We fit out server rooms where new equipment has LC ports and the older patch panels have ST adapters.
We need a ready-made duplex OM3 fibre patch cord that joins the two.

1. Volume is 100,000 a year. Factory cost is to stay under $5 each, with bought goods.
2. One end fits a duplex LC port to IEC 61754-20: openings 4.69 mm square, 6.25 mm apart; plug frame 4.47 mm square; ferrules 1.249 mm; port ledge 3.45 mm above each axis. Ferrule force is 5 to 6 N at 0.5 mm retreat.
3. The other end fits two separate ST adapters to IEC 61754-2: ferrule 2.499 mm, standing out 7.9 mm; key 1.0 mm wide; two opposite pins of 1.5 mm. Ferrule force is 8 to 12 N when locked.
4. LC ports sit side by side at 14.25 mm, ST adapters at 14 mm. Any plug must come out by hand, without tools, with under 30 N of finger force and with its neighbours left in place.
5. Send and receive must stay in order at the LC end, yet a technician must be able to reverse them without tools.
6. Either leg must hold a 50 N pull with its plug seated, without loading the glass.
7. Use our stock zipcord: two 2.85 mm legs, 0.9 mm buffered fibre, aramid yarn, halogen-free jacket. Never bend it below 30 mm radius. Length tip to tip is 0.9 to 1.1 m.
8. Loss is at most 0.5 dB per mating at 850 nm, with every plug measured. End faces must arrive protected.
9. Use is indoors, 0 to 60 °C, sometimes damp, for 1,000 matings. Connector bodies are to be flame rated UL 94 V-0.
10. It ships flat in a 200 mm square bag.
11. The maker is a connector shop. Its tools take two side slides at most, and fibres are fitted and polished by hand, one plug at a time.

**Design reasoning**

The standards fix both mating faces. What is left to me is how the ferrules are sprung, how the LC pair is released between its neighbours, where a pull on the cord goes, and how to make 200,000 plugs of each type for the money.

**Keeping the tips together**

Each fibre is bonded in a bought zirconia ferrule. The 0.127 mm bore lets a 0.125 mm fibre sit 1 µm off centre, so two mated cores can be 2 µm apart from this cause, on a 50 µm core. The rest of the loss depends on how true the ferrules are, on the polish and on steady contact, so all four ferrules are sprung.

In the LC plug the ferrule is pressed 0.014 mm tight into a brass flange, which a spring holds against a 45° cone in the housing. The spring is 0.38 mm stainless wire on a 2.30 mm mean diameter with 10 active coils. Its rate is 70,000 × 0.38⁴ / (8 × 2.30³ × 10) = 1.5 N/mm. It is compressed 3.2 mm at rest and 3.7 mm when mated, which gives 5.5 N. The flange can retreat 1.0 mm before it meets the rear body. A PTFE tube pushed onto the flange's spigot leads fibre and epoxy past the spring.

In the ST plug the ferrule is fixed in a barrel, and the spring acts between barrel and bayonet nut. With 0.6 mm wire, 4.8 mm mean diameter and 3.5 active coils the rate is 2.9 N/mm. Locked, it is compressed 3.3 mm and gives 9.7 N.

The nut moves 2.3 mm forward from rest, where a shoulder inside it meets the barrel's key. The adapter's pins clear the slots' tongues from 1.9 mm on. A turn of about 50° brings them to the notches, and the spring draws the nut back 1.3 mm to seat them. Fully pushed, the spring is 4.3 mm long against 3.3 mm solid.

**Two LC plugs or one double one**

A single housing with two bores saves parts. But the pair could never be reversed on site, and one bad polish would scrap both ends. I make two single plugs and snap them, finished, into a clip. Each is then crimped, polished and measured alone, as the bench works anyway.

At 14.25 mm between ports the clip can't be wide. Two frames at 6.25 mm pitch take 10.72 mm, and 1 mm walls bring it to 12.7 mm, which leaves 1.5 mm to the next cord. Each plug rolls in under an outer lip and snaps over a barb on the middle web. Small keys in the plugs' waists take the pull when the pair is drawn out.

Leaving the user to press two bare latches is cheaper, but the tabs are 4 mm apart and one can stay caught. The clip therefore carries a thumb lever 9.0 mm wide over both tabs, which span 8.45 mm. Pressed until they meet the rear bodies, the latches swing about 20°, and their ears drop from 4.6 to about 3.3 mm above the axis, under the 3.45 mm ledge.

That swing sets the material. The latch neck averages 0.55 mm thick over 4.6 mm of free length, so its mean strain is 0.55 × 0.35 / (2 × 4.6) = 2.1 %. A glass-filled grade is stiffer but breaks at around 3 %, too close for 1,000 matings. I use unfilled PA6 in a V-0 grade for housing, rear body and clip. The price is that nylon swells and softens when damp.

**Where a pull goes**

The yarn is there to take the pull, not the fibre. At each plug it is spread over a grooved 2.8 mm tail and crimped under soft brass. Both crimps start as the same 4.0 × 0.4 mm tube.

An LC tail moulded in nylon would have a wall of only 0.45 mm and would creep under the ring. So the tail is a turned brass post, moulded into the rear body. Three grooves hold it lengthwise: 50 N on their 3.2 mm² of bearing face is 16 MPa. A straight knurl behind them, 0.1 mm deep, stops it turning. From the rear body the load passes through two barbs into the housing's windows, at about 18 MPa in shear and 33 MPa on the windows' edges, and then through the latch. These stresses must still be set against damp nylon's strength at 60 °C. The neck points at the foot of the catch, so a pull loads it as a strut.

At the ST end the pull goes from barrel to spring to nut. Beyond 13.5 N the key rests on the nut's shoulder and carries the remainder.

**What $5 allows**

Barrel and nut could be turned in brass, with key and bayonet slots milled. That is slow work on 200,000 of each, so both are zinc die castings. Two side slides form the nut's slots. The barrel is then drilled from the tail and grooved for a standard 3.2 mm retaining clip. Both get copper and nickel, 8 µm each, and the mating faces are cast with 0.03 mm of room for it. The barrel's ferrule seat is cut after plating, so it keeps its size. A 12 mm nut would be easier to grip, but at 14 mm centres it leaves 2 mm for fingers; 9.7 mm over the knurl leaves 4.3 mm.

Housing, clip, boots and caps are injection moulded. Springs are coiled from stainless wire, and the flange is turned from hexagon bar. Ferrules, cord, retaining clips, heat-shrink and ties are bought.

**Boots, caps and the bag**

Slotted TPE boots spread a side pull along the cord, 35 mm long on the ST plugs and 28.5 mm on the LC. The LC boots must pass each other at 6.25 mm pitch, so they are at most 5.7 mm across. LDPE caps cover all four end faces, and a yellow PVC marker grips each leg near each plug.

About 0.9 m of cord is free between the plugs. One turn of it would be some 0.28 m across and miss the bag. Just under two turns make a coil about 135 mm across, held by a twist tie.

**Order of assembly**

1. Split the cord's ends and thread on markers, boots, sleeves, heat-shrink and rings.
2. Press the ST ferrules into their barrels; add spring and nut, push the nut forward and fit the clip.
3. Press the LC ferrules into their flanges and add the lead-in tubes. Load spring and ferrule unit into each rear body and snap on the housing.
4. Strip the fibres, inject epoxy from the rear and insert them. Crimp each plug singly, cure, shrink the tubes and push up the boots.
5. Cleave, polish, inspect, measure and cap.
6. Check polarity, snap the LC pair into its clip, coil and tie.

**Check against the brief**

1. Cost: not costed yet; quotes and bench time must be added up against the $5 before release. Cast zinc, one crimp tube and common plugs serve it.
2. LC fit: met as drawn, with 0.11 mm a side in the port. Swelling in damp air is to be tested. Force is 5.5 N nominal; a 10 % spread in spring rate would use up the whole band, so the drawing must limit the load itself, and springs need sampling.
3. ST fit: met as drawn: ferrule 2.499 mm, 7.9 mm out; key 1.0 mm; slots 2.05 mm for the 1.5 mm pins; 9.7 N nominal.
4. Neighbours: met for room, with gaps of 1.5 mm (LC) and 4.3 mm (ST). The pressed LC ears pass only 0.15 mm under the port's ledge, and the plug's play in the port can take 0.11 mm of that. The 0.04 mm left is less than moulding tolerance, so the ears must be lowered; then release with swollen nylon and the lever's force are to be tested. The ST nut needs up to 13.5 N of push.
5. Polarity: the clip keeps the order and lets go without tools. I estimate 20 N to roll a plug out, to be tested.
6. Pull of 50 N: missed at the ST end, and at the LC end on a single leg. I estimate 30 N per latch, so only the pair together reaches it. Before release the housing's latch must be strengthened until one alone holds 50 N, and the tests of points 4 and 9 done with it. The neck's section has to be worked out for this: a thicker neck strains more in the same swing and is harder to press, and a wider one needs room in the port. The model still has the weaker latch. The ST plug should stay on, but above 9.7 N its tips part and the light suffers. So it doesn't stay seated at 50 N: the ferrule needs its own spring, in a body that the nut holds fast, unless the buyer, still to be asked, lets the light drop. The crimps are to be tested, and the glass's share of the load worked out from the yarn's stretch.
7. Cord: length is met at about 1.0 m. The coil's radius is 63 mm or more; the bends at the tie and in a loaded boot are to be tested.
8. Loss: to be tested on every plug. Caps are fitted.
9. Life and climate: to be tested. I expect up to 2.7 % strain at the latch root and 3.0 % in the lever, against a yield near 4 %. The V-0 rating must be confirmed at 0.25 mm, the wall of the rear body's snout, or that wall thickened. The markers and the tie's coating are PVC and the lead-in tubes PTFE, so they aren't halogen-free as the jacket is; the buyer must say whether they may stay.
10. Bag: met, at about 160 × 160 mm.
11. Shop: met; no tool needs more than two side slides.

design.py (build123d, millimetres) builds the pieces and their assembly, and ends with product, the parts list, where each made piece names the folder of its shop programs. Its other words: bodies: what moves as one, the first standing still; joins: how the copies of a body hold; joints: a tree, each at 0 in the pose drawn; after: joints that move first; holds_by: the pair that keeps a setting, or hand, or load; flexible: thin and springy; stops: copies that meet at the end of a range; followers: pushed along until they touch; springs: their two ends; cables: drawn only; order: each copy with the way it comes from, and how far; show: about six seconds of the product at work; comes_out: pulls right out; in_place: wound, tied or threaded where it sits; limbs: a latch, tab or flap that bends as part of its piece; yearly: how many are made in a year; spec: the ratings, loads, sizes and flows of such a product; turn: leaves its place by turning; tools: tool points with their payload.

FILE: design.py
"""Duplex OM3 patch cord, 1 m: an LC duplex plug at one end, two ST plugs at the other."""
from math import radians, sin, tan

from build123d import *


# Each plug is built along z, from 0 at the front of its nut or housing toward the cord.
# Round profiles are (diameter, z); side profiles of the LC plug are (z, y), with the latch at +y.

# Cord, markers and tie
CORD_D, LEG_PITCH = 2.85, 2.85
BUFFER_D, FIBRE_D, FIBRE_BORE, FUNNEL_L = 0.9, 0.125, 0.127, 0.8
MARKER_W, MARKER_H, MARKER_L, MARKER_WALL = 6.2, 3.7, 4.4, 0.6  # the height is the free one, which the cord spreads by 0.35
TIE_D, TIE_PITCH, TIE_BEND = 1.8, 3.3, 2.4

# Crimps: one size of tube, closed to a hexagon on a grooved tail
CRIMP_TUBE_D, CRIMP_WALL, CRIMP_AF = 4.0, 0.4, 3.5
JACKET_AF, JACKET_BORE = 3.25, 2.45  # the ST sleeve's second hexagon bites into the jacket
TAIL_D, TAIL_L, TAIL_SINK = 2.8, 4.0, 0.15  # the countersink leads the bare fibre in
GROOVE_D, GROOVE_W, GROOVES = 2.6, 0.6, (1.0, 2.4)

# ST plug, IEC 61754-2: ferrule, barrel, key, bore of the nut, and slots for the adapter's pins of 1.5
ST_FERRULE_D, ST_FERRULE_L, ST_FERRULE_OUT = 2.499, 12.7, 7.9
NOSE_D, NOSE_Z, NUT_BORE = 5.25, -1.7, 7.1
KEY_W, KEY_R, KEY_Z = 1.0, 3.4, 1.0
PLATING = 0.03  # copper and nickel add this across a face, so the mating faces are cast with room for it
SLOT_HALF, SLOT_Z, TONGUE_HALF, TONGUE_Z, NOTCH_Z = 2.6, 5.0, 0.55, 3.0, 2.1
NUT_TRAVEL, NUT_LOCKED, NUT_TURN = 2.3, 1.0, 50  # the pins clear the tongues from 1.9 of travel on
ST_TIP_Z = NOSE_Z - ST_FERRULE_OUT

# ST barrel, clip and spring
SEAT_D, SEAT_Z, SEAT_MOUTH_D, BUFFER_BORE = 2.485, ST_TIP_Z + ST_FERRULE_L, 2.8, 1.35  # the ferrule is pressed down onto a flat floor
SHOULDER_Z, STEM_D, ST_TAIL_Z, ST_SLEEVE_L = 4.0, 4.0, 14.6, 7.5
RING_D, RING_BORE, RING_T, RING_Z = 7.0, 3.2, 0.6, 11.4
RING_GROOVE_D, RING_GROOVE_W = 3.15, 0.7  # once plated, this is the groove of DIN 6799: 3.2 h11, 0.64 to 0.69 wide
BEAD_D, BEAD_GROOVE_Z, BEAD_GROOVE_W = 3.0, 12.8, 1.0  # for the bead in the boot
SPRING_BORE, LIP_BORE, LIP_Z, RECESS_D, STOP_Z = 5.7, 4.25, 10.6, 7.5, SHOULDER_Z + NUT_TRAVEL
ST_SPRING = dict(wire=0.6, outer=5.4, active_coils=3.5, free_length=8.9, fitted_length=LIP_Z - SHOULDER_Z)  # 9.7 N when locked

# ST nut, boot and cap
NUT_L, NUT_D, BAND_D, NUT_DRAFT = 12.5, 8.55, 9.1, 1.0
KNURL_Z, KNURL_L, KNURL_D, KNURL_DEPTH, KNURLS = 6.5, 3.6, 9.7, 0.25, 36
ST_BOOT_Z, ST_BOOT_L, ST_SLOT_W = 12.2, 35.0, 0.5
ST_BOOT = [(7.1, 0), (7.1, 6), (4.1, ST_BOOT_L)]
ST_BOOT_BORE = [(3.85, 0), (3.85, 0.6), (BEAD_D, 1.1), (BEAD_D, 1.55), (3.8, 1.55), (3.8, 2.4), (3.6, 2.8), (3.55, 6.8), (3.35, 7.2), (3.3, 10), (3.1, 11),
                (2.95, ST_BOOT_L)]  # a square-backed bead, then a tight grip on the sleeve
ST_BOOT_SLOTS = (9.6, 11.9, 14.2, 16.5, 18.8, 21.1, 23.2, 25.1, 26.9, 28.7, 30.4, 32.1)
SLOT_FLOOR = 0.42  # a slot's floor lies at this share of the boot's radius
ST_CAP_D, ST_CAP_L, ST_CAP_HEAD_D, ST_CAP_HEAD_L = 4.4, 10.7, 5.9, 3.0
ST_CAP_BORE = [(2.4, -9.2), (2.4, -6.4), (2.55, -6.2), (2.65, -0.2), (2.9, 0)]  # grips by a short band

# LC duplex plug, IEC 61754-20: frame, nose bore, pitch, ferrule, catch and ears
FRAME, FRAME_R, FRAME_L, NOSE_BORE, LC_PITCH = 4.47, 0.4, 12.1, 3.1, 6.25
LC_FERRULE_D, LC_FERRULE_L, CATCH_Z, FERRULE_TO_CATCH, EARS_W = 1.249, 6.4, 8.6, 10.4, 4.3
HALF, LC_TIP_Z = FRAME / 2, CATCH_Z - FERRULE_TO_CATCH

# LC latch
NECK_W, LATCH_W, LATCH_ROOT, LATCH_SWING = 3.2, 2.2, (5.0, 3.15), 20.2  # the neck aims at the catch, so that a pull loads it as a straight strut
NECK_END = [(7.2, 3.72), (7.2, 3.22)]
NECK = [(1.2, 2.0), (1.2, 3.26), (3.0, 3.26), *NECK_END, (2.6, 2.58), (2.6, 2.0)]
EAR_FOOT = (CATCH_Z + 0.05, 3.55)
EARS = [(6.6, 3.2), (6.6, 3.4), (8.1, 4.45), (CATCH_Z - 0.1, 4.6), EAR_FOOT, NECK_END[1]]  # pressed, they pass under a port's ledge 3.45 above the axis
LATCH = [NECK_END[0], (8.0, 4.65), (12.5, 6.2), (13.0, 7.0), (13.5, 7.0), (13.5, 5.3), EAR_FOOT, NECK_END[1]]

# LC housing and rear body
WINDOW_Z, WINDOW_L, WINDOW_H, MARK_Z, MARK_D = 8.5, 1.0, 1.7, 4.9, 1.4
GATE_Z, GATE_FLAT_L, GATE_SINK = 2.6, 1.6, 0.12  # keeps the gate's stub below the sliding face
SEAM = 0.15  # between housing and rear body: the barbs' room to click in
WAIST_H, WAIST_Z, BODY_END = 3.8, 14.3, 20.3
KEYWAY_Z, KEYWAY_W, KEYWAY_DEPTH = 18.8, 0.6, 0.4
PAD_W, PAD_Z, PAD_Y = LC_PITCH - 0.04, 12.5, -1.1  # the two plugs' pads meet and keep the noses apart

# Inside the LC plug
FLANGE_AF, FLANGE_Z, FLANGE_END, CONE_D, CONE_L, LC_TRAVEL = 2.8, 3.2, 5.6, 1.8, 0.85, 1.0
FLANGE_SEAT_D, FLANGE_SEAT_Z, FLANGE_MOUTH_D, FLANGE_BORE = 1.235, LC_TIP_Z + LC_FERRULE_L, 1.4, 0.95  # the ferrule is pressed in
SPIGOT_D, SPIGOT_END, SPIGOT_CHAMFER = 1.56, 9.0, 0.1
LEAD_IN_D, LEAD_IN_WALL, LEAD_IN_L = 1.8, 0.15, 17.0  # AWG 15 light wall, stretched over the spigot; it stays inside the post, clear of yarn and jacket, as the ferrule retreats
THROAT_D, THROAT_Z = 2.4, 3.25  # a port's sleeve holder, 4.1 long, leaves the plug 0.45 of overtravel
POCKET_AF, POCKET_END, SOCKET_Z = FLANGE_AF + 0.2, 5.5, 6.2  # between the two a funnel turns the flange into its hexagon
SOCKET_W, SOCKET_H, SOCKET_R, DRAFT = 3.4, 3.55, 0.5, 0.5  # square, so that it keys the rear body and meets the barbs flat
SLIT = [(0.7, 3.9), (0.8, FRAME_L)]  # half width, z: each side springs over its barb; in nylon the floor is slit as well as the roof
SNOUT_Z, SNOUT_PLAY, SPRING_SEAT_Z, BARB_X, BARB_W, BARB_LAND = FLANGE_END + LC_TRAVEL, 0.06, 12.4, 2.2, WINDOW_H - 0.1, 0.25
LC_SPRING = dict(wire=0.38, outer=2.68, active_coils=10, free_length=10.0, fitted_length=SPRING_SEAT_Z - FLANGE_END)  # 5.5 N when mated
POST_Z, POST_BORE, POST_GROOVE_D, POST_GROOVES = 15.3, 1.9, 2.55, (0.5, 1.6, 2.7)
POST_KNURL = (18.8, 20.0)  # keys the post against turning
POST_KNURLS, POST_KNURL_SIDE = 24, 0.14  # square cutters set on edge, so the grooves are 0.1 deep
REAR_BORE = [(2.85, SNOUT_Z), (2.75, SPRING_SEAT_Z), (2.1, SPRING_SEAT_Z), (2.05, POST_Z)]
SHRINK_D, SHRINK_Z, SHRINK_L, SHRINK_WALL, SHRINK_GRIP = 4.45, 21.7, 9.5, 0.26, 0.04  # its wall is 0.2 over the ring's corners

# LC boot and cap
LC_BOOT_L, LC_SLOT_W = 28.5, 0.4
LC_BOOT = [(5.7, 0), (5.6, 6), (4.3, LC_BOOT_L)]
LC_BOOT_BORE = [(4.4, 0), (3.8, 0.6), (3.8, 1.0), (4.4, 1.3), (4.4, 4.5), (3.5, 6.5), (3.4, 11), (3.05, 12), (2.95, LC_BOOT_L)]  # its bead hooks over the heat-shrink
LC_BOOT_SLOTS = (18.2, 19.7, 22.5, 24.0)
LC_CAP = [(4.4, -3.5), (4.4, -2.6), (3.5, -2.4), (3.5, 0), (2.95, 0), (2.85, 2.4)]
LC_CAP_BORE = [(1.15, -2.3), (1.15, -1.0), (1.3, -0.8), (1.4, LC_CAP[-1][1])]  # grips by a short band, with less than the spring's force

# Duplex clip: each finished plug rolls in under a lip and snaps over the foot of the middle web; the lever's tip lies over both latches
CLIP_WALL, LIP_Y, FOOT_Y, HEEL = 1.0, 0.0, -3.3, 0.4
CLIP_BARB, CLIP_RAMP, CLIP_GRIP, KEY_PLAY = 0.6, 0.6, 0.04, 0.05  # the lips press the plugs against the web
CLIP_X, CLIP_Y = LC_PITCH / 2 + HALF + CLIP_WALL, WAIST_H / 2 + CLIP_WALL
CLIP_Z, CLIP_PARTING = WAIST_Z + KEY_PLAY, KEYWAY_Z + KEYWAY_W - KEY_PLAY
LEVER_W, CHEEK_W, LEVER_ROOT, LEVER_SWING = 9.0, 1.2, (20.0, 3.0), 20.5
LEAF_W, LEAF_Z = 4.6, 16.2  # behind here the leaf is slit free of the cheeks and bends along its whole arc
LEVER_BACK = [(BODY_END, CLIP_Y), (19.7, 5.0), (18.4, 6.5), (16.3, 7.4), (13.4, 7.9)]
LEVER_TIP = [(12.9, 7.7), (12.9, 7.25), (13.7, 7.1)]
LEVER_UNDER = [LEVER_TIP[-1], (16.15, 6.9), (18.15, 6.12), (19.3, 4.8), (19.82, CLIP_Y)]  # hollow between the cheeks
CHEEK = [LEVER_TIP[-1], (14.4, 6.25), (15.8, 5.4), (17.6, 5.15), (19.5, 5.05)]

# How the cord lies: the coil about the origin, the tie on its -y side, the ST plugs to the left, and the LC pair on its side, pointing along +x
COIL_START, COIL_STEP, TIE_AT = -55, 30, Pos(4.6, -67.8, 8)
COIL = [(65.6, 11.1), (67.3, 7.4), (69.3, 7.6), (71.3, 6.1), (70.5, 5.0), (68.2, 4.5), (68.6, 4.5), (70.4, 5.5), (70.3, 6.9), (66.8, 7.7), (63.8, 7.2), (65.1, 4.8),
        (68.9, 2.0), (69.6, 1.5), (68.4, 1.5), (67.6, 1.5), (65.8, 1.5), (63.4, 1.5), (63.5, 1.5), (65.3, 1.6), (66.0, 1.5), (66.3, 1.9), (66.5, 1.6)]  # radius, height of the lower leg
AT_TIE = [((0.8, 4.4), (-1.6, -0.1)), ((-2.1, 2.8), (-1.8, -4.7))]  # y, z in the tie, where each leg enters and leaves the coil
TIE_LOOP = [(-1.2, 5.3, -7.1), (-0.6, 5.3, 3.5), (-0.1, 1.7, 8.0), (0.3, -4.4, 5.0), (0.4, -4.8, -7.1)]  # corners of one turn
TIE_START, TIE_TAIL = (-1.9, 0.8, -7.1), [(4.5, 4.6, -7.1), (7.8, 5.0, -7.1)]
ST_AT, ST_HEADINGS, ST_RISE = ((-67.7, -70.6), (-66.5, -86.5)), (0.9, 12.9), 3.5
NUT_ROLLS, ST_BOOT_ROLLS = (28, 83), (100, 130)
LC_AT, LC_HEADING, LC_BOOT_ROLL = (75.1, -71.5), 180, 70
ST_MARKERS = [(ST_BOOT_Z + ST_BOOT_L + back, side) for back, side in ((0.1, 0.6), (1.2, -0.6))]
LC_MARKERS = [(BODY_END + LC_BOOT_L + back, side) for back, side in ((0.1, -0.5), (3.4, 0))]


def spin(profile, mode=Mode.ADD):
    """Revolves a profile, closed to the axis at both ends."""
    with BuildSketch(Plane.XZ) as half:
        Polygon((0, profile[0][1]), *[(d / 2, z) for d, z in profile], (0, profile[-1][1]), align=None)
    revolve(half.sketch, Axis.Z, mode=mode)


def rod(d, z0, z1, mode=Mode.ADD):
    spin([(d, z0), (d, z1)], mode)


def hexagon(af, z0, z1, mode=Mode.ADD):
    with BuildSketch(Plane.XY.offset(z0)) as section:
        RegularPolygon(af / 2, 6, major_radius=False, rotation=30)
    extrude(section.sketch, z1 - z0, mode=mode)


def bar(w, h, z0, z1):
    with BuildSketch(Plane.XY.offset(z0)) as section:
        RectangleRounded(w, h, FRAME_R)
    extrude(section.sketch, z1 - z0)


def socket(z0, z1, less=0, mode=Mode.ADD):
    """The drafted square that the housing and the rear body's snout share."""
    grow = draft_over(z0 - SOCKET_Z, DRAFT) - less
    with BuildSketch(Plane.XY.offset(z0)) as section:
        RectangleRounded(SOCKET_W + grow, SOCKET_H + grow, SOCKET_R)
    extrude(section.sketch, z1 - z0, taper=-DRAFT, mode=mode)


def groove(d, z, w):
    with BuildSketch(Plane.XZ) as section, Locations((d / 2, z)):
        Rectangle(d, w, align=Align.MIN)
    revolve(section.sketch, Axis.Z, mode=Mode.SUBTRACT)


def grooved_tail(z):
    spin([(TAIL_D, z), (TAIL_D, z + TAIL_L - 0.2), (TAIL_D - 0.4, z + TAIL_L)])
    for at in GROOVES:
        groove(GROOVE_D, z + at, GROOVE_W)


def passage(d, z0, z1):
    spin([(d, z0), (d, z1 - TAIL_SINK), (d + 2 * TAIL_SINK, z1)], Mode.SUBTRACT)


def draft_over(depth, angle=NUT_DRAFT):
    """What draft adds to a diameter."""
    return 2 * depth * tan(radians(angle))


def tube(d, wall, length):
    with BuildPart() as piece:
        rod(d, 0, length)
        rod(d - 2 * wall, 0, length, Mode.SUBTRACT)
    return piece.part


def ferrule(d, z, length):
    end = z + length
    with BuildPart() as piece:
        spin([(0.7 * d, z), (d, z + d / 4), (d, end - d / 20), (0.9 * d, end)])
        spin([(FIBRE_BORE, z), (FIBRE_BORE, end - FUNNEL_L), (BUFFER_D, end)], Mode.SUBTRACT)
    return piece.part


def boot(outside, bore, slots, slot_w):
    """A tapered sleeve with pairs of slots, each pair a quarter turn from the last."""
    (d0, z0), (d1, z1) = outside[-2:]
    with BuildPart() as piece:
        spin(outside)
        fillet(piece.edges().sort_by(Axis.Z)[-1], 0.2)
        spin(bore, Mode.SUBTRACT)
        for k, z in enumerate(slots):
            r = (d0 + (d1 - d0) * (z - z0) / (z1 - z0)) / 2
            with Locations((0, 0, z)), PolarLocations(SLOT_FLOOR * r, 2, start_angle=90 * (k + 1)):
                Box(r, 2 * d0, slot_w, align=(Align.MIN, Align.CENTER, Align.CENTER), mode=Mode.SUBTRACT)
    return piece.part


def make_st_ferrule():
    return ferrule(ST_FERRULE_D, ST_TIP_Z, ST_FERRULE_L)


def barrel_casting():
    nose = NOSE_D - PLATING
    with BuildPart() as piece:
        spin([(nose - 0.4, NOSE_Z), (nose, NOSE_Z + 0.2), (nose, SHOULDER_Z), (STEM_D, SHOULDER_Z), (STEM_D, ST_TAIL_Z - 0.3), (STEM_D - 0.4, ST_TAIL_Z)])
        grooved_tail(ST_TAIL_Z)
        groove(BEAD_D, BEAD_GROOVE_Z, BEAD_GROOVE_W)
        with BuildSketch(Plane.XY.offset(KEY_Z)), Locations((KEY_R / 2, 0)):
            RectangleRounded(KEY_R, KEY_W - PLATING, 0.2)
        extrude(amount=SHOULDER_Z - KEY_Z)
    return piece.part


def make_st_barrel():
    with BuildPart() as piece:
        add(barrel_casting())
        groove(RING_GROOVE_D, RING_Z + RING_T - RING_GROOVE_W, RING_GROOVE_W)
        spin([(SEAT_MOUTH_D, NOSE_Z), (SEAT_D, NOSE_Z + (SEAT_MOUTH_D - SEAT_D) / 2), (SEAT_D, SEAT_Z)], Mode.SUBTRACT)
        passage(BUFFER_BORE, SEAT_Z, ST_TAIL_Z + TAIL_L)
    return piece.part


# Room for the adapter, the shoulder that meets the key, room for the spring, the lip, and the recess for clip and boot
NUT_ROOM = [(NUT_BORE + PLATING + draft_over(STOP_Z), 0), (NUT_BORE + PLATING, STOP_Z), (SPRING_BORE + draft_over(LIP_Z - STOP_Z, 2), STOP_Z), (SPRING_BORE, LIP_Z),
            (LIP_BORE + draft_over(RING_Z - LIP_Z, 2), LIP_Z), (LIP_BORE, RING_Z), (RECESS_D, RING_Z), (RECESS_D + draft_over(NUT_L - RING_Z, 3), NUT_L)]


def bayonet_slot():
    """Entry, cross leg and notch, drawn out along +y."""
    with BuildPart() as cutter:
        with BuildSketch(Plane.XZ) as path:
            Polygon((SLOT_HALF, -1), (SLOT_HALF, SLOT_Z), (-SLOT_HALF, SLOT_Z), (-SLOT_HALF, NOTCH_Z), (-TONGUE_HALF - 0.3, NOTCH_Z),
                    (-TONGUE_HALF, TONGUE_Z), (TONGUE_HALF, TONGUE_Z), (TONGUE_HALF, -1), align=None)
            _, notch, _, floor = path.vertices().group_by(Axis.Y)
            fillet(notch + floor, 0.7)
            fillet(path.vertices().filter_by_position(Axis.Y, TONGUE_Z, TONGUE_Z), 0.4)
        extrude(amount=-3 * NUT_D)
    return cutter.part


def make_st_nut():
    knurl_end = KNURL_Z + KNURL_L
    with BuildPart() as piece:
        spin([(NUT_D - 0.2, 0), (NUT_D, 0.1), (NUT_D + draft_over(KNURL_Z), KNURL_Z), (BAND_D, KNURL_Z + 0.3), (BAND_D, knurl_end),
              (BAND_D - draft_over(NUT_L - knurl_end), NUT_L - 0.3), (BAND_D - 0.6, NUT_L)])
        for z, d in ((KNURL_Z, KNURL_D - draft_over(KNURL_L)), (knurl_end, KNURL_D)):
            rib = [(d / 2, -0.2), (d / 2, 0.2), (d / 2 - KNURL_DEPTH, 0.5)]  # radius, share of the pitch
            with BuildSketch(Plane.XY.offset(z)):
                Polygon(*[Vector(r, 0).rotate(Axis.Z, 360 * (k + share) / KNURLS) for k in range(KNURLS) for r, share in rib], align=None)
        loft(ruled=True)
        spin(NUT_ROOM, Mode.SUBTRACT)
        with PolarLocations(0, 2):
            add(bayonet_slot(), mode=Mode.SUBTRACT)
    return piece.part


def make_st_spring():
    return tube(ST_SPRING["outer"], ST_SPRING["wire"], ST_SPRING["fitted_length"])


def make_retaining_clip():
    with BuildPart() as piece:
        with BuildSketch():
            Circle(RING_D / 2)
            Circle(RING_BORE / 2, mode=Mode.SUBTRACT)
            Rectangle(RING_D, 0.85 * RING_BORE, align=(Align.MIN, Align.CENTER), mode=Mode.SUBTRACT)
        extrude(amount=RING_T)
    return piece.part


def make_st_crimp_sleeve():
    step = TAIL_L + CRIMP_WALL
    with BuildPart() as piece:
        hexagon(CRIMP_AF, 0, step)
        hexagon(JACKET_AF, step, ST_SLEEVE_L)
        spin([(TAIL_D, 0), (TAIL_D, TAIL_L), (JACKET_BORE, step), (JACKET_BORE, ST_SLEEVE_L)], Mode.SUBTRACT)
    return piece.part


def make_st_boot():
    return boot(ST_BOOT, ST_BOOT_BORE, ST_BOOT_SLOTS, ST_SLOT_W)


def make_st_cap():
    neck = ST_CAP_HEAD_L - ST_CAP_L
    with BuildPart() as piece:
        with BuildSketch(Plane.XZ):
            with BuildLine():
                side = Polyline((ST_CAP_HEAD_D / 2 - 0.05, neck - 1.2), (ST_CAP_HEAD_D / 2, neck), (ST_CAP_D / 2 + 0.07, neck), (ST_CAP_D / 2 - 0.07, 0),
                                (0, 0), (0, -ST_CAP_L), (1, -ST_CAP_L))
                RadiusArc(side @ 1, side @ 0, -2.2)
            make_face()
        revolve(axis=Axis.Z)
        spin(ST_CAP_BORE, Mode.SUBTRACT)
    return piece.part


def make_lc_ferrule():
    return ferrule(LC_FERRULE_D, LC_TIP_Z, LC_FERRULE_L)


def cone(z0, z1, mode=Mode.ADD):
    """The 45 degree seat that flange and housing share."""
    spin([(CONE_D + 2 * (z0 - FLANGE_Z), z0), (CONE_D + 2 * CONE_L, FLANGE_Z + CONE_L), (CONE_D + 2 * CONE_L, z1)], mode)


def make_lc_flange():
    with BuildPart() as piece:
        cone(FLANGE_Z, FLANGE_END)
        hexagon(FLANGE_AF, FLANGE_Z, FLANGE_END, Mode.INTERSECT)
        rod(SPIGOT_D, FLANGE_END, SPIGOT_END)
        spin([(FLANGE_MOUTH_D, FLANGE_Z), (FLANGE_SEAT_D, FLANGE_Z + (FLANGE_MOUTH_D - FLANGE_SEAT_D) / 2), (FLANGE_SEAT_D, FLANGE_SEAT_Z),
              (FLANGE_BORE, FLANGE_SEAT_Z), (FLANGE_BORE, SPIGOT_END)], Mode.SUBTRACT)
        chamfer(piece.faces().sort_by(Axis.Z)[-1].edges(), SPIGOT_CHAMFER)
    return piece.part

def make_lead_in_tube():
    return tube(LEAD_IN_D, LEAD_IN_WALL, LEAD_IN_L)


def make_lc_spring():
    return tube(LC_SPRING["outer"], LC_SPRING["wire"], LC_SPRING["fitted_length"])

def housing_room():
    """Conical seat in a hexagon pocket, the nose bore before it and the rear body's slit socket behind."""
    seat_z = FLANGE_Z + (THROAT_D - CONE_D) / 2
    with BuildPart() as room:
        with BuildSketch(Plane.XY.offset(POCKET_END)):
            RegularPolygon(POCKET_AF / 2, 6, major_radius=False, rotation=30)
        extrude(amount=SOCKET_Z - POCKET_END, taper=-12)
        hexagon(POCKET_AF, seat_z, POCKET_END)
        cone(seat_z, SOCKET_Z, Mode.INTERSECT)
        spin([(NOSE_BORE, 0), (NOSE_BORE, THROAT_Z), (THROAT_D, THROAT_Z), (THROAT_D, seat_z)])
        socket(SOCKET_Z, FRAME_L)
        with BuildSketch(Plane.XZ) as slit:
            Polygon(*SLIT, *[(-x, z) for x, z in reversed(SLIT)], align=None)
            fillet(slit.vertices().group_by(Axis.Y)[0], SLIT[0][0] - 0.05)
        extrude(amount=HALF, both=True)
    return room.part


def make_lc_housing():
    with BuildPart() as piece:
        bar(FRAME, FRAME, 0, FRAME_L)
        chamfer(piece.faces().sort_by(Axis.Z)[0].edges(), 0.2)
        with BuildSketch(Plane.ZY) as neck:
            Polygon(*NECK, align=None)
            fillet(neck.vertices().filter_by(lambda v: v.Y > HALF and v.X < NECK[2][0] - 0.1), 0.3)
        extrude(amount=NECK_W / 2, both=True)
        with BuildSketch(Plane.ZY):
            Polygon(*EARS, align=None)
        extrude(amount=EARS_W / 2, both=True)
        with BuildSketch(Plane.ZY) as latch:
            Polygon(*LATCH, align=None)
            fillet(latch.vertices().filter_by(lambda v: v.Y > EARS[3][1]), 0.2)
        extrude(amount=LATCH_W / 2, both=True)
        add(housing_room(), mode=Mode.SUBTRACT)
        with Locations((0, 0, WINDOW_Z + WINDOW_L / 2)):
            Box(FRAME, WINDOW_H, WINDOW_L, mode=Mode.SUBTRACT)
        with Locations((0, -HALF, GATE_Z)):
            Box(FRAME, 2 * GATE_SINK, GATE_FLAT_L, mode=Mode.SUBTRACT)
        with Locations((HALF, 0, MARK_Z), (-HALF, 0, MARK_Z)):
            Cylinder(MARK_D / 2, 0.16, rotation=(0, 90, 0), mode=Mode.SUBTRACT)
    return piece.part


def post_outline():
    with BuildPart() as piece:
        rod(TAIL_D, POST_Z, BODY_END)
        grooved_tail(BODY_END)
        for at in POST_GROOVES:
            groove(POST_GROOVE_D, POST_Z + at, GROOVE_W)
        with BuildSketch(Plane.XY.offset(POST_KNURL[0])), PolarLocations(TAIL_D / 2, POST_KNURLS):
            Rectangle(POST_KNURL_SIDE, POST_KNURL_SIDE, rotation=45)
        extrude(amount=POST_KNURL[1] - POST_KNURL[0], mode=Mode.SUBTRACT)
    return piece.part


def make_crimp_post():
    with BuildPart() as piece:
        add(post_outline())
        passage(POST_BORE, POST_Z, BODY_END + TAIL_L)
    return piece.part


def make_lc_rear_body():
    catch, root = WINDOW_Z + WINDOW_L, (SOCKET_W - SNOUT_PLAY) / 2
    with BuildPart() as piece:
        bar(FRAME, FRAME, FRAME_L + SEAM, WAIST_Z)
        chamfer(piece.faces().sort_by(Axis.Z)[0].edges(), 0.1)
        with BuildSketch(Plane.XY.offset(PAD_Z)), Locations((0, -HALF)):
            RectangleRounded(PAD_W, HALF + PAD_Y, 0.3, align=(Align.CENTER, Align.MIN))
        extrude(amount=WAIST_Z - PAD_Z)
        bar(FRAME, WAIST_H, WAIST_Z, BODY_END)
        with Locations(*[(x, 0, KEYWAY_Z + KEYWAY_W / 2) for x in (-HALF, HALF)]):
            Box(2 * KEYWAY_DEPTH, WAIST_H, KEYWAY_W, mode=Mode.SUBTRACT)
        socket(SNOUT_Z, FRAME_L + SEAM, SNOUT_PLAY)
        chamfer(piece.faces().sort_by(Axis.Z)[0].edges(), 0.1)
        with BuildSketch(Plane.XZ):  # barbs for the housing's windows
            Polygon((root, WINDOW_Z + SEAM / 2), (BARB_X, catch - BARB_LAND), (BARB_X, catch), (root, catch), align=None)
            mirror(about=Plane.YZ)
        extrude(amount=BARB_W / 2, both=True)
        spin(REAR_BORE, Mode.SUBTRACT)
        add(post_outline(), mode=Mode.SUBTRACT)
    return piece.part


def make_lc_crimp_ring():
    with BuildPart() as piece:
        hexagon(CRIMP_AF, 0, TAIL_L)
        rod(TAIL_D, 0, TAIL_L, Mode.SUBTRACT)
    return piece.part


def make_heat_shrink():
    step, neck = BODY_END + TAIL_L, CORD_D + 2 * SHRINK_WALL
    with BuildPart() as piece:
        spin([(SHRINK_D, SHRINK_Z), (SHRINK_D, step + 0.3), (neck, step + 2), (neck, SHRINK_Z + SHRINK_L)])
        hexagon(CRIMP_AF - SHRINK_GRIP, SHRINK_Z, step, Mode.SUBTRACT)
        rod(CORD_D, step, SHRINK_Z + SHRINK_L, Mode.SUBTRACT)
    return piece.part


def make_lc_boot():
    return boot(LC_BOOT, LC_BOOT_BORE, LC_BOOT_SLOTS, LC_SLOT_W)


def make_lc_cap():
    with BuildPart() as piece:
        spin(LC_CAP)
        fillet(piece.edges().sort_by(Axis.Z)[0], 0.3)
        spin(LC_CAP_BORE, Mode.SUBTRACT)
    return piece.part


def lever_leaf():
    with BuildSketch() as side:
        with BuildLine():
            Spline(*LEVER_BACK)
            Polyline(LEVER_BACK[-1], *LEVER_TIP)
            Spline(*LEVER_UNDER)
            Line(LEVER_UNDER[-1], LEVER_BACK[0])
        make_face()
    return side.sketch


def make_duplex_clip():
    web, lip, h, key = LC_PITCH / 2 - HALF, LC_PITCH / 2 + HALF - CLIP_GRIP, WAIST_H / 2, KEYWAY_DEPTH - KEY_PLAY
    with BuildPart() as piece:
        with BuildSketch(Plane.XY.offset(CLIP_PARTING)) as section:  # foot, web, roof and lip
            Polygon((0, FOOT_Y), (web, FOOT_Y), (web + CLIP_BARB, -h - CLIP_RAMP), (web + CLIP_BARB, -h), (web, -h), (web, h), (lip, h),
                    (lip, LIP_Y + CLIP_RAMP), (lip + CLIP_RAMP, LIP_Y), (CLIP_X, LIP_Y), (CLIP_X, CLIP_Y), (0, CLIP_Y), align=None)
            fillet(section.vertices().filter_by(lambda v: v.Y > LIP_Y + CLIP_RAMP and v.X > 0), FRAME_R)
            mirror(about=Plane.YZ)
        extrude(amount=BODY_END - CLIP_PARTING)
        extrude(section.sketch, CLIP_Z - CLIP_PARTING, taper=DRAFT)
        with BuildSketch(Plane.XY.offset(CLIP_PARTING)):  # keys that take the pull to the plugs
            Polygon((0, -h - 0.2), (web + key, -h - 0.2), (web + key, h), (lip - key, h), (lip - key, LIP_Y + 2 * CLIP_RAMP), (lip + 0.2, LIP_Y + CLIP_RAMP),
                    (lip + 0.2, h + 0.2), (0, h + 0.2), align=None)
            mirror(about=Plane.YZ)
        extrude(amount=2 * KEY_PLAY - KEYWAY_W)
        with Locations((0, FOOT_Y, CLIP_PARTING)):  # heel for the finger
            Box(2 * web, HEEL, BODY_END - CLIP_PARTING, align=(Align.CENTER, Align.MAX, Align.MIN))
        with BuildSketch(Plane.ZY) as leaf:  # thumb lever
            add(lever_leaf())
            with Locations(LEVER_BACK[0]):
                Rectangle(2, CLIP_WALL / 2, align=Align.MAX)
            fillet(leaf.vertices().sort_by_distance((*LEVER_UNDER[-1], 0))[0], 0.4)
        extrude(amount=LEAF_W / 2, both=True)
        with BuildSketch(Plane.ZY):
            add(lever_leaf())
            split(bisect_by=Plane.YZ.offset(LEAF_Z), keep=Keep.BOTTOM)
        extrude(amount=LEVER_W / 2, both=True)
        with BuildSketch(*[Plane.ZY.offset(x) for x in (-LEVER_W / 2, LEVER_W / 2 - CHEEK_W)]):  # cheeks that cam the latches down
            add(lever_leaf())
            split(bisect_by=Plane.XZ.offset(-CHEEK[-1][1]), keep=Keep.BOTTOM)
            with BuildLine():
                Spline(*CHEEK)
                Polyline(CHEEK[-1], (18.2, 6.3), (16.2, 7.1), (13.7, 7.4), CHEEK[0])
            make_face()
        extrude(amount=CHEEK_W)
    return piece.part


def make_marker():
    with BuildPart() as piece:
        with BuildSketch():
            SlotOverall(MARKER_W, MARKER_H)
            SlotOverall(MARKER_W - 2 * MARKER_WALL, MARKER_H - 2 * MARKER_WALL, mode=Mode.SUBTRACT)
        extrude(amount=MARKER_L)
    return piece.part


def make_tie():
    turns = [(x + k * TIE_PITCH, y, z) for k in (0, 1) for x, y, z in TIE_LOOP]
    with BuildPart() as piece:
        with BuildLine() as path:
            FilletPolyline(TIE_START, *turns, *TIE_TAIL, radius=TIE_BEND)
        with BuildSketch(Plane(TIE_START, z_dir=path.wire() % 0)):
            Circle(TIE_D / 2)
        sweep()
    return piece.part


def aimed(at, height, heading, rise=0):
    """A plug's place: its z runs toward the cord at this heading and rise, and its y lies level."""
    return Pos(*at, height) * Rot(Z=heading) * Rot(Y=90 - rise)


def point(place, z, y=0):
    return (place * Pos(0, y, z)).position


ST_HEIGHT = (KNURL_D - draft_over(KNURL_L)) / 2 - KNURL_Z * sin(radians(ST_RISE))
ST = [aimed(at, ST_HEIGHT, heading, ST_RISE) for at, heading in zip(ST_AT, ST_HEADINGS)]
DUPLEX = aimed(LC_AT, CLIP_X, LC_HEADING)
LC = [DUPLEX * Pos(X=x) for x in (-LC_PITCH / 2, LC_PITCH / 2)]


def leg(k):
    """Points and directions of the zipcord's upper (0) or lower (1) leg, from the crimp in its ST plug to the crimp in its LC plug."""
    coil = [Vector(r, 0, z + (1 - k) * LEG_PITCH).rotate(Axis.Z, COIL_START + n * COIL_STEP) for n, (r, z) in enumerate(COIL)]
    first = Line(point(ST[k], ST_TAIL_Z + TAIL_L), point(ST[k], ST_MARKERS[k][0] + MARKER_L))
    last = Line(point(LC[k], LC_MARKERS[k][0] + MARKER_L), point(LC[k], BODY_END + TAIL_L))
    enters, leaves = (point(TIE_AT, z, y) for y, z in AT_TIE[k])
    stations = [first @ 1, enters, *coil, leaves, last @ 0]
    run = Edge.make_spline(stations, [first % 1, last % 0], scale=False)
    return [["cord", first @ 0, first % 0], *[["cord", p, run.tangent_at(p)] for p in stations], ["cord", last @ 1, last % 1]]


if __name__ == "__main__":
    st_barrel, st_ferrule, st_spring, st_nut, clip = make_st_barrel(), make_st_ferrule(), make_st_spring(), make_st_nut(), make_retaining_clip()
    sleeve, st_boot, st_cap, marker = make_st_crimp_sleeve(), make_st_boot(), make_st_cap(), make_marker()
    lc_ferrule, flange, lead_in, lc_spring, housing = make_lc_ferrule(), make_lc_flange(), make_lead_in_tube(), make_lc_spring(), make_lc_housing()
    rear_body, post, ring, shrink, lc_boot, lc_cap = make_lc_rear_body(), make_crimp_post(), make_lc_crimp_ring(), make_heat_shrink(), make_lc_boot(), make_lc_cap()
    assembly = Compound(children=[
        *[st * Rot(Z=roll) * st_barrel for st, roll in zip(ST, NUT_ROLLS)],  # ST barrel
        *[st * st_ferrule for st in ST],  # ST ferrule
        *[st * Pos(Z=SHOULDER_Z) * st_spring for st in ST],  # ST spring
        *[st * Rot(Z=roll) * st_nut for st, roll in zip(ST, NUT_ROLLS)],  # ST nut
        *[st * Pos(Z=RING_Z) * clip for st in ST],  # Retaining clip
        *[st * Pos(Z=ST_TAIL_Z) * sleeve for st in ST],  # ST crimp sleeve
        *[st * Pos(Z=ST_BOOT_Z) * Rot(Z=roll) * st_boot for st, roll in zip(ST, ST_BOOT_ROLLS)],  # ST boot
        *[st * Pos(Z=NOSE_Z) * st_cap for st in ST],  # ST cap
        *[lc * lc_ferrule for lc in LC],  # LC ferrule
        *[lc * flange for lc in LC],  # LC flange
        *[lc * Pos(Z=FLANGE_END) * lead_in for lc in LC],  # Lead-in tube
        *[lc * Pos(Z=FLANGE_END) * lc_spring for lc in LC],  # LC spring
        *[lc * housing for lc in LC],  # LC housing
        *[lc * rear_body for lc in LC],  # LC rear body
        *[lc * post for lc in LC],  # Crimp post
        *[lc * Pos(Z=BODY_END) * ring for lc in LC],  # LC crimp ring
        *[lc * shrink for lc in LC],  # Heat-shrink
        *[lc * Pos(Z=BODY_END) * Rot(Z=LC_BOOT_ROLL) * lc_boot for lc in LC],  # LC boot
        *[lc * lc_cap for lc in LC],  # LC cap
        DUPLEX * make_duplex_clip(),  # Duplex clip-1
        *[plug * Pos(0, y, z) * Rot(Z=90) * marker for plug, (z, y) in zip(ST + LC, ST_MARKERS + LC_MARKERS)],  # Marker
        TIE_AT * make_tie(),  # Tie-1
    ])


def made(folder, material, finish, **more):
    return {"folder": folder, "material": material, "finish": finish, **more}


def stripped(plug, body, tip, heel, jacket):
    """Bare glass bonded with epoxy through the ferrule, then the buffered fibre on into the jacket"""
    back = plug.z_axis.direction
    return [{"d": FIBRE_D, "finish": "clear", "through": [[body, point(plug, tip), back], [body, point(plug, heel), back]]},
            {"d": BUFFER_D, "finish": WHITE, "through": [[body, point(plug, heel), back], ["cord", point(plug, jacket), back]]}]


def st_order(n, back, side):
    return [{"put": [f"Marker-{n}"], "from": -back, "travel": 40},
            {"put": [f"ST boot-{n}"], "from": -back, "travel": 35},
            {"put": [f"ST crimp sleeve-{n}"], "from": -back, "travel": 12},
            {"group": f"ST plug {n}", "steps": [
                {"put": [f"ST barrel-{n}"]},
                {"put": [f"ST ferrule-{n}"], "from": -back, "travel": 8},
                {"put": [f"ST spring-{n}"], "from": back, "travel": 16},
                {"put": [f"ST nut-{n}"], "from": back, "travel": 20},
                {"put": [f"Retaining clip-{n}"], "from": side, "travel": 9, "aside": {f"ST nut-{n}": -1.5 * back}}]},
            {"put": [f"@ST plug {n}"], "from": -back, "travel": 10},
            {"put": [f"ST cap-{n}"], "from": -back, "travel": 10}]


def lc_order(n):
    # The rear body is moulded round its post, not pushed onto it, and ring, heat-shrink, boot and marker come down the leg
    return [{"group": f"LC plug {n}", "steps": [
                {"put": [f"Crimp post-{n}"]},
                {"put": [f"LC rear body-{n}"], "from": -LC_BACK, "travel": 6},
                {"group": f"LC ferrule unit {n}", "steps": [
                    {"put": [f"LC flange-{n}"]},
                    {"put": [f"LC ferrule-{n}"], "from": -LC_BACK, "travel": 4},
                    {"put": [f"Lead-in tube-{n}"], "from": LC_BACK, "travel": 4}]},
                *[{"put": [copy], "from": -LC_BACK, "travel": 20} for copy in (f"LC spring-{n}", f"@LC ferrule unit {n}", f"LC housing-{n}", f"LC cap-{n}")],
                *[{"put": [copy], "from": LC_BACK, "travel": 14} for copy in (f"LC crimp ring-{n}", f"Heat-shrink-{n}", f"LC boot-{n}")]]},
            {"put": [f"@LC plug {n}"], "from": -DUPLEX.y_axis.direction, "travel": 14},
            {"put": [f"Marker-{n + 2}"], "from": LC_BACK, "travel": 8}]


PAIR, ST_CAP_OFF, LC_CAP_OFF = (1, 2), 10, 7
BEIGE, WHITE = "#b9b494 plastic", "#e9eae4 plastic"
LC_PLASTIC = "PA6 V0"
ST_BACK, LC_BACK, LC_ACROSS = [st.z_axis.direction for st in ST], DUPLEX.z_axis.direction, DUPLEX.x_axis.direction

product = {
    "name": "Duplex OM3 fibre patch cord, LC to ST, 1 m",
    "yearly": 100000,
    "pieces": {
        "ST barrel": made("st_barrel", "zinc", "nickel"),
        "ST ferrule": {"bought": "zirconia ferrule 2.499 x 12.7, bore 0.127", "material": "ceramic", "finish": "white ceramic", "grams": 0.37},
        "ST spring": made("st_spring", "stainless steel 304", "stainless steel"),
        "ST nut": made("st_nut", "zinc", "nickel"),
        "Retaining clip": {"bought": "DIN6799 3.2"},
        "ST crimp sleeve": made("st_crimp_sleeve", "brass C260", "brass", set=True),
        "ST boot": made("st_boot", "TPE", "#1b1d20 plastic"),
        "ST cap": made("st_cap", "LDPE", "#e6e8e6 plastic"),
        "LC ferrule": {"bought": "zirconia ferrule 1.249 x 6.4, bore 0.127", "material": "ceramic", "finish": "white ceramic", "grams": 0.05},
        "LC flange": made("lc_flange", "brass C360", "nickel"),
        "Lead-in tube": made("lead_in_tube", "PTFE", WHITE, flexible=True),
        "LC spring": made("lc_spring", "stainless steel 304", "stainless steel"),
        "LC housing": made("lc_housing", LC_PLASTIC, BEIGE),
        "LC rear body": made("lc_rear_body", LC_PLASTIC, BEIGE),
        "Crimp post": made("crimp_post", "brass C360", "brass"),
        "LC crimp ring": made("lc_crimp_ring", "brass C260", "brass", set=True),
        "Heat-shrink": {"bought": "ultra-thin-wall polyolefin heat-shrink tube 4.8/2.4, wall 0.3 fully shrunk, 9.5 long", "finish": WHITE, "grams": 0.03, "flexible": True,
                        "material": "LDPE"},
        "LC boot": made("lc_boot", "TPE", WHITE),
        "LC cap": made("lc_cap", "LDPE", "#f2f2f0 plastic"),
        "Duplex clip": made("duplex_clip", LC_PLASTIC, BEIGE),
        "Marker": made("marker", "PVC", "#fbbd2c plastic"),  # soft PVC
        "Tie": {"bought": "plastic-coated twist tie 1.8 x 90", "material": "PVC", "finish": "#dededc plastic", "grams": 0.4, "flexible": True},  # PVC on a steel wire
    },
    "bodies": {
        "cord": [],
        **{f"nut {n}": [f"ST nut-{n}"] for n in PAIR},
        **{f"ST cap {n}": [f"ST cap-{n}"] for n in PAIR},
        **{f"ferrule {n}": [f"LC ferrule-{n}", f"LC flange-{n}", f"Lead-in tube-{n}"] for n in PAIR},
        **{f"LC cap {n}": [f"LC cap-{n}"] for n in PAIR},
    },
    "joins": [
        *[[f"{a}-{n}", f"{b}-{n}", how] for n in PAIR for a, b, how in (
            ("ST ferrule", "ST barrel", "press"), ("Retaining clip", "ST barrel", "snap"), ("ST crimp sleeve", "ST barrel", "crimp"), ("ST boot", "ST barrel", "snap"),
            ("LC ferrule", "LC flange", "press"), ("Lead-in tube", "LC flange", "press"), ("LC rear body", "LC housing", "snap"), ("LC rear body", "Crimp post", "overmould"),
            ("LC crimp ring", "Crimp post", "crimp"), ("Heat-shrink", "LC crimp ring", "press"), ("LC boot", "Heat-shrink", "snap"))],
        *[["Duplex clip-1", f"LC rear body-{n}", "snap"] for n in PAIR],
    ],

    "joints": [joint for n, st, lc, back in zip(PAIR, ST, LC, ST_BACK) for joint in (
        {"name": f"bayonet {n}", "type": "turn-slide", "on": "cord", "moves": f"nut {n}", "at": point(st, LIP_Z), "axis": -back,
         "range": {"slide": [0, NUT_TRAVEL], "turn": [-180, 180]}},
        {"name": f"ST uncap {n}", "type": "slide", "on": "cord", "moves": f"ST cap {n}", "at": point(st, NOSE_Z), "axis": -back,
         "range": [0, ST_CAP_OFF], "comes_out": True, "holds_by": [f"ST cap-{n}", f"ST ferrule-{n}"]},
        {"name": f"retreat {n}", "type": "slide", "on": "cord", "moves": f"ferrule {n}", "at": point(lc, FLANGE_Z), "axis": LC_BACK,
         "range": [0, LC_TRAVEL], "after": {f"LC uncap {n}": LC_CAP_OFF}},
        {"name": f"LC uncap {n}", "type": "slide", "on": f"ferrule {n}", "moves": f"LC cap {n}", "at": point(lc, 0), "axis": -LC_BACK,
         "range": [0, LC_CAP_OFF], "comes_out": True, "holds_by": [f"LC cap-{n}", f"LC ferrule-{n}"]})],
    "limbs": [
        {"name": "lever", "of": "Duplex clip-1", "box": [[-CLIP_X, LEVER_ROOT[1], FRAME_L], [CLIP_X, 9, BODY_END + 1]],
         "at": point(DUPLEX, *LEVER_ROOT), "axis": -LC_ACROSS, "range": [0, LEVER_SWING]},
        *[{"name": f"latch {n}", "of": f"LC housing-{n}", "box": [[-HALF, HALF + 0.1, LATCH_ROOT[0]], [HALF, 9, WAIST_Z]],
           "at": point(lc, *LATCH_ROOT), "axis": LC_ACROSS, "range": [0, LATCH_SWING]} for n, lc in zip(PAIR, LC)]],
    "followers": [{"joint": f"latch {n}", "between": [f"latch {n}", "lever"], "toward": -1} for n in PAIR],
    "stops": [stop for n in PAIR for stop in (
        {"joint": f"bayonet {n}.slide", "at": 0, "between": [f"ST nut-{n}", f"Retaining clip-{n}"]},
        {"joint": f"bayonet {n}.slide", "at": NUT_TRAVEL, "between": [f"ST nut-{n}", f"ST barrel-{n}"]},
        {"joint": f"retreat {n}", "at": 0, "between": [f"LC flange-{n}", f"LC housing-{n}"]},
        {"joint": f"retreat {n}", "at": LC_TRAVEL, "between": [f"LC flange-{n}", f"LC rear body-{n}"]},
        {"joint": f"latch {n}", "at": LATCH_SWING, "between": [f"latch {n}", f"LC rear body-{n}"]})],
    "springs": [spring for n, st, lc in zip(PAIR, ST, LC) for spring in (
        {"copy": f"ST spring-{n}", "from": ["cord", point(st, SHOULDER_Z)], "to": [f"nut {n}", point(st, LIP_Z)]},
        {"copy": f"LC spring-{n}", "from": [f"ferrule {n}", point(lc, FLANGE_END)], "to": ["cord", point(lc, SPRING_SEAT_Z)]})],
    "cables": [  # one zipcord; the web between its legs is left out
        *[{"d": CORD_D, "finish": "#5fc4c8 plastic", "through": leg(k)} for k in (0, 1)],  # bought: OM3 50/125 zipcord, aramid yarn, LSZH jacket
        *[fibre for st in ST for fibre in stripped(st, "cord", ST_TIP_Z, SEAT_Z, ST_TAIL_Z + TAIL_L)],
        *[fibre for n, lc in zip(PAIR, LC) for fibre in stripped(lc, f"ferrule {n}", LC_TIP_Z, FLANGE_SEAT_Z, BODY_END + TAIL_L)]],
    "order": [
        *[step for n, st, back in zip(PAIR, ST, ST_BACK) for step in st_order(n, back, -st.x_axis.direction)],
        {"put": ["Duplex clip-1"], "from": -LC_BACK, "travel": 10},
        *lc_order(1), *lc_order(2),
        {"put": ["Tie-1"], "in_place": "tied"}],
    "show": [
        {"move": {**{f"ST uncap {n}": ST_CAP_OFF for n in PAIR}, **{f"LC uncap {n}": LC_CAP_OFF for n in PAIR}}, "seconds": 1.2},
        {"move": {f"bayonet {n}.slide": NUT_TRAVEL for n in PAIR}, "seconds": 0.8},
        {"move": {f"bayonet {n}.turn": NUT_TURN for n in PAIR}, "seconds": 1},
        {"move": {f"bayonet {n}.slide": NUT_LOCKED for n in PAIR}, "seconds": 0.6},
        {"move": {"lever": LEVER_SWING}, "seconds": 1.2},
        {"move": {"lever": 0, **{f"retreat {n}": LC_TRAVEL / 2 for n in PAIR}}, "seconds": 1.2}],
    "spec": {
        "grams": 25,  # with the zipcord, which is about half of it
        "loads": [{"on": "Crimp post-1", "newtons": 50, "way": LC_BACK}, {"on": "ST crimp sleeve-1", "newtons": 50, "way": ST_BACK[0]}],
        "work": [{"drive": "lever", "by": "finger", "out": f"latch {n}", "travel": LATCH_SWING} for n in PAIR],
        "mates": [["LC housing-1", "LC duplex plug"], ["ST nut-1", "ST plug, IEC 61754-2"]],
        "swap": {"pull": LC_BACK, "grip": "Duplex clip-1", "release": "lever", "tools": False},
    },
}
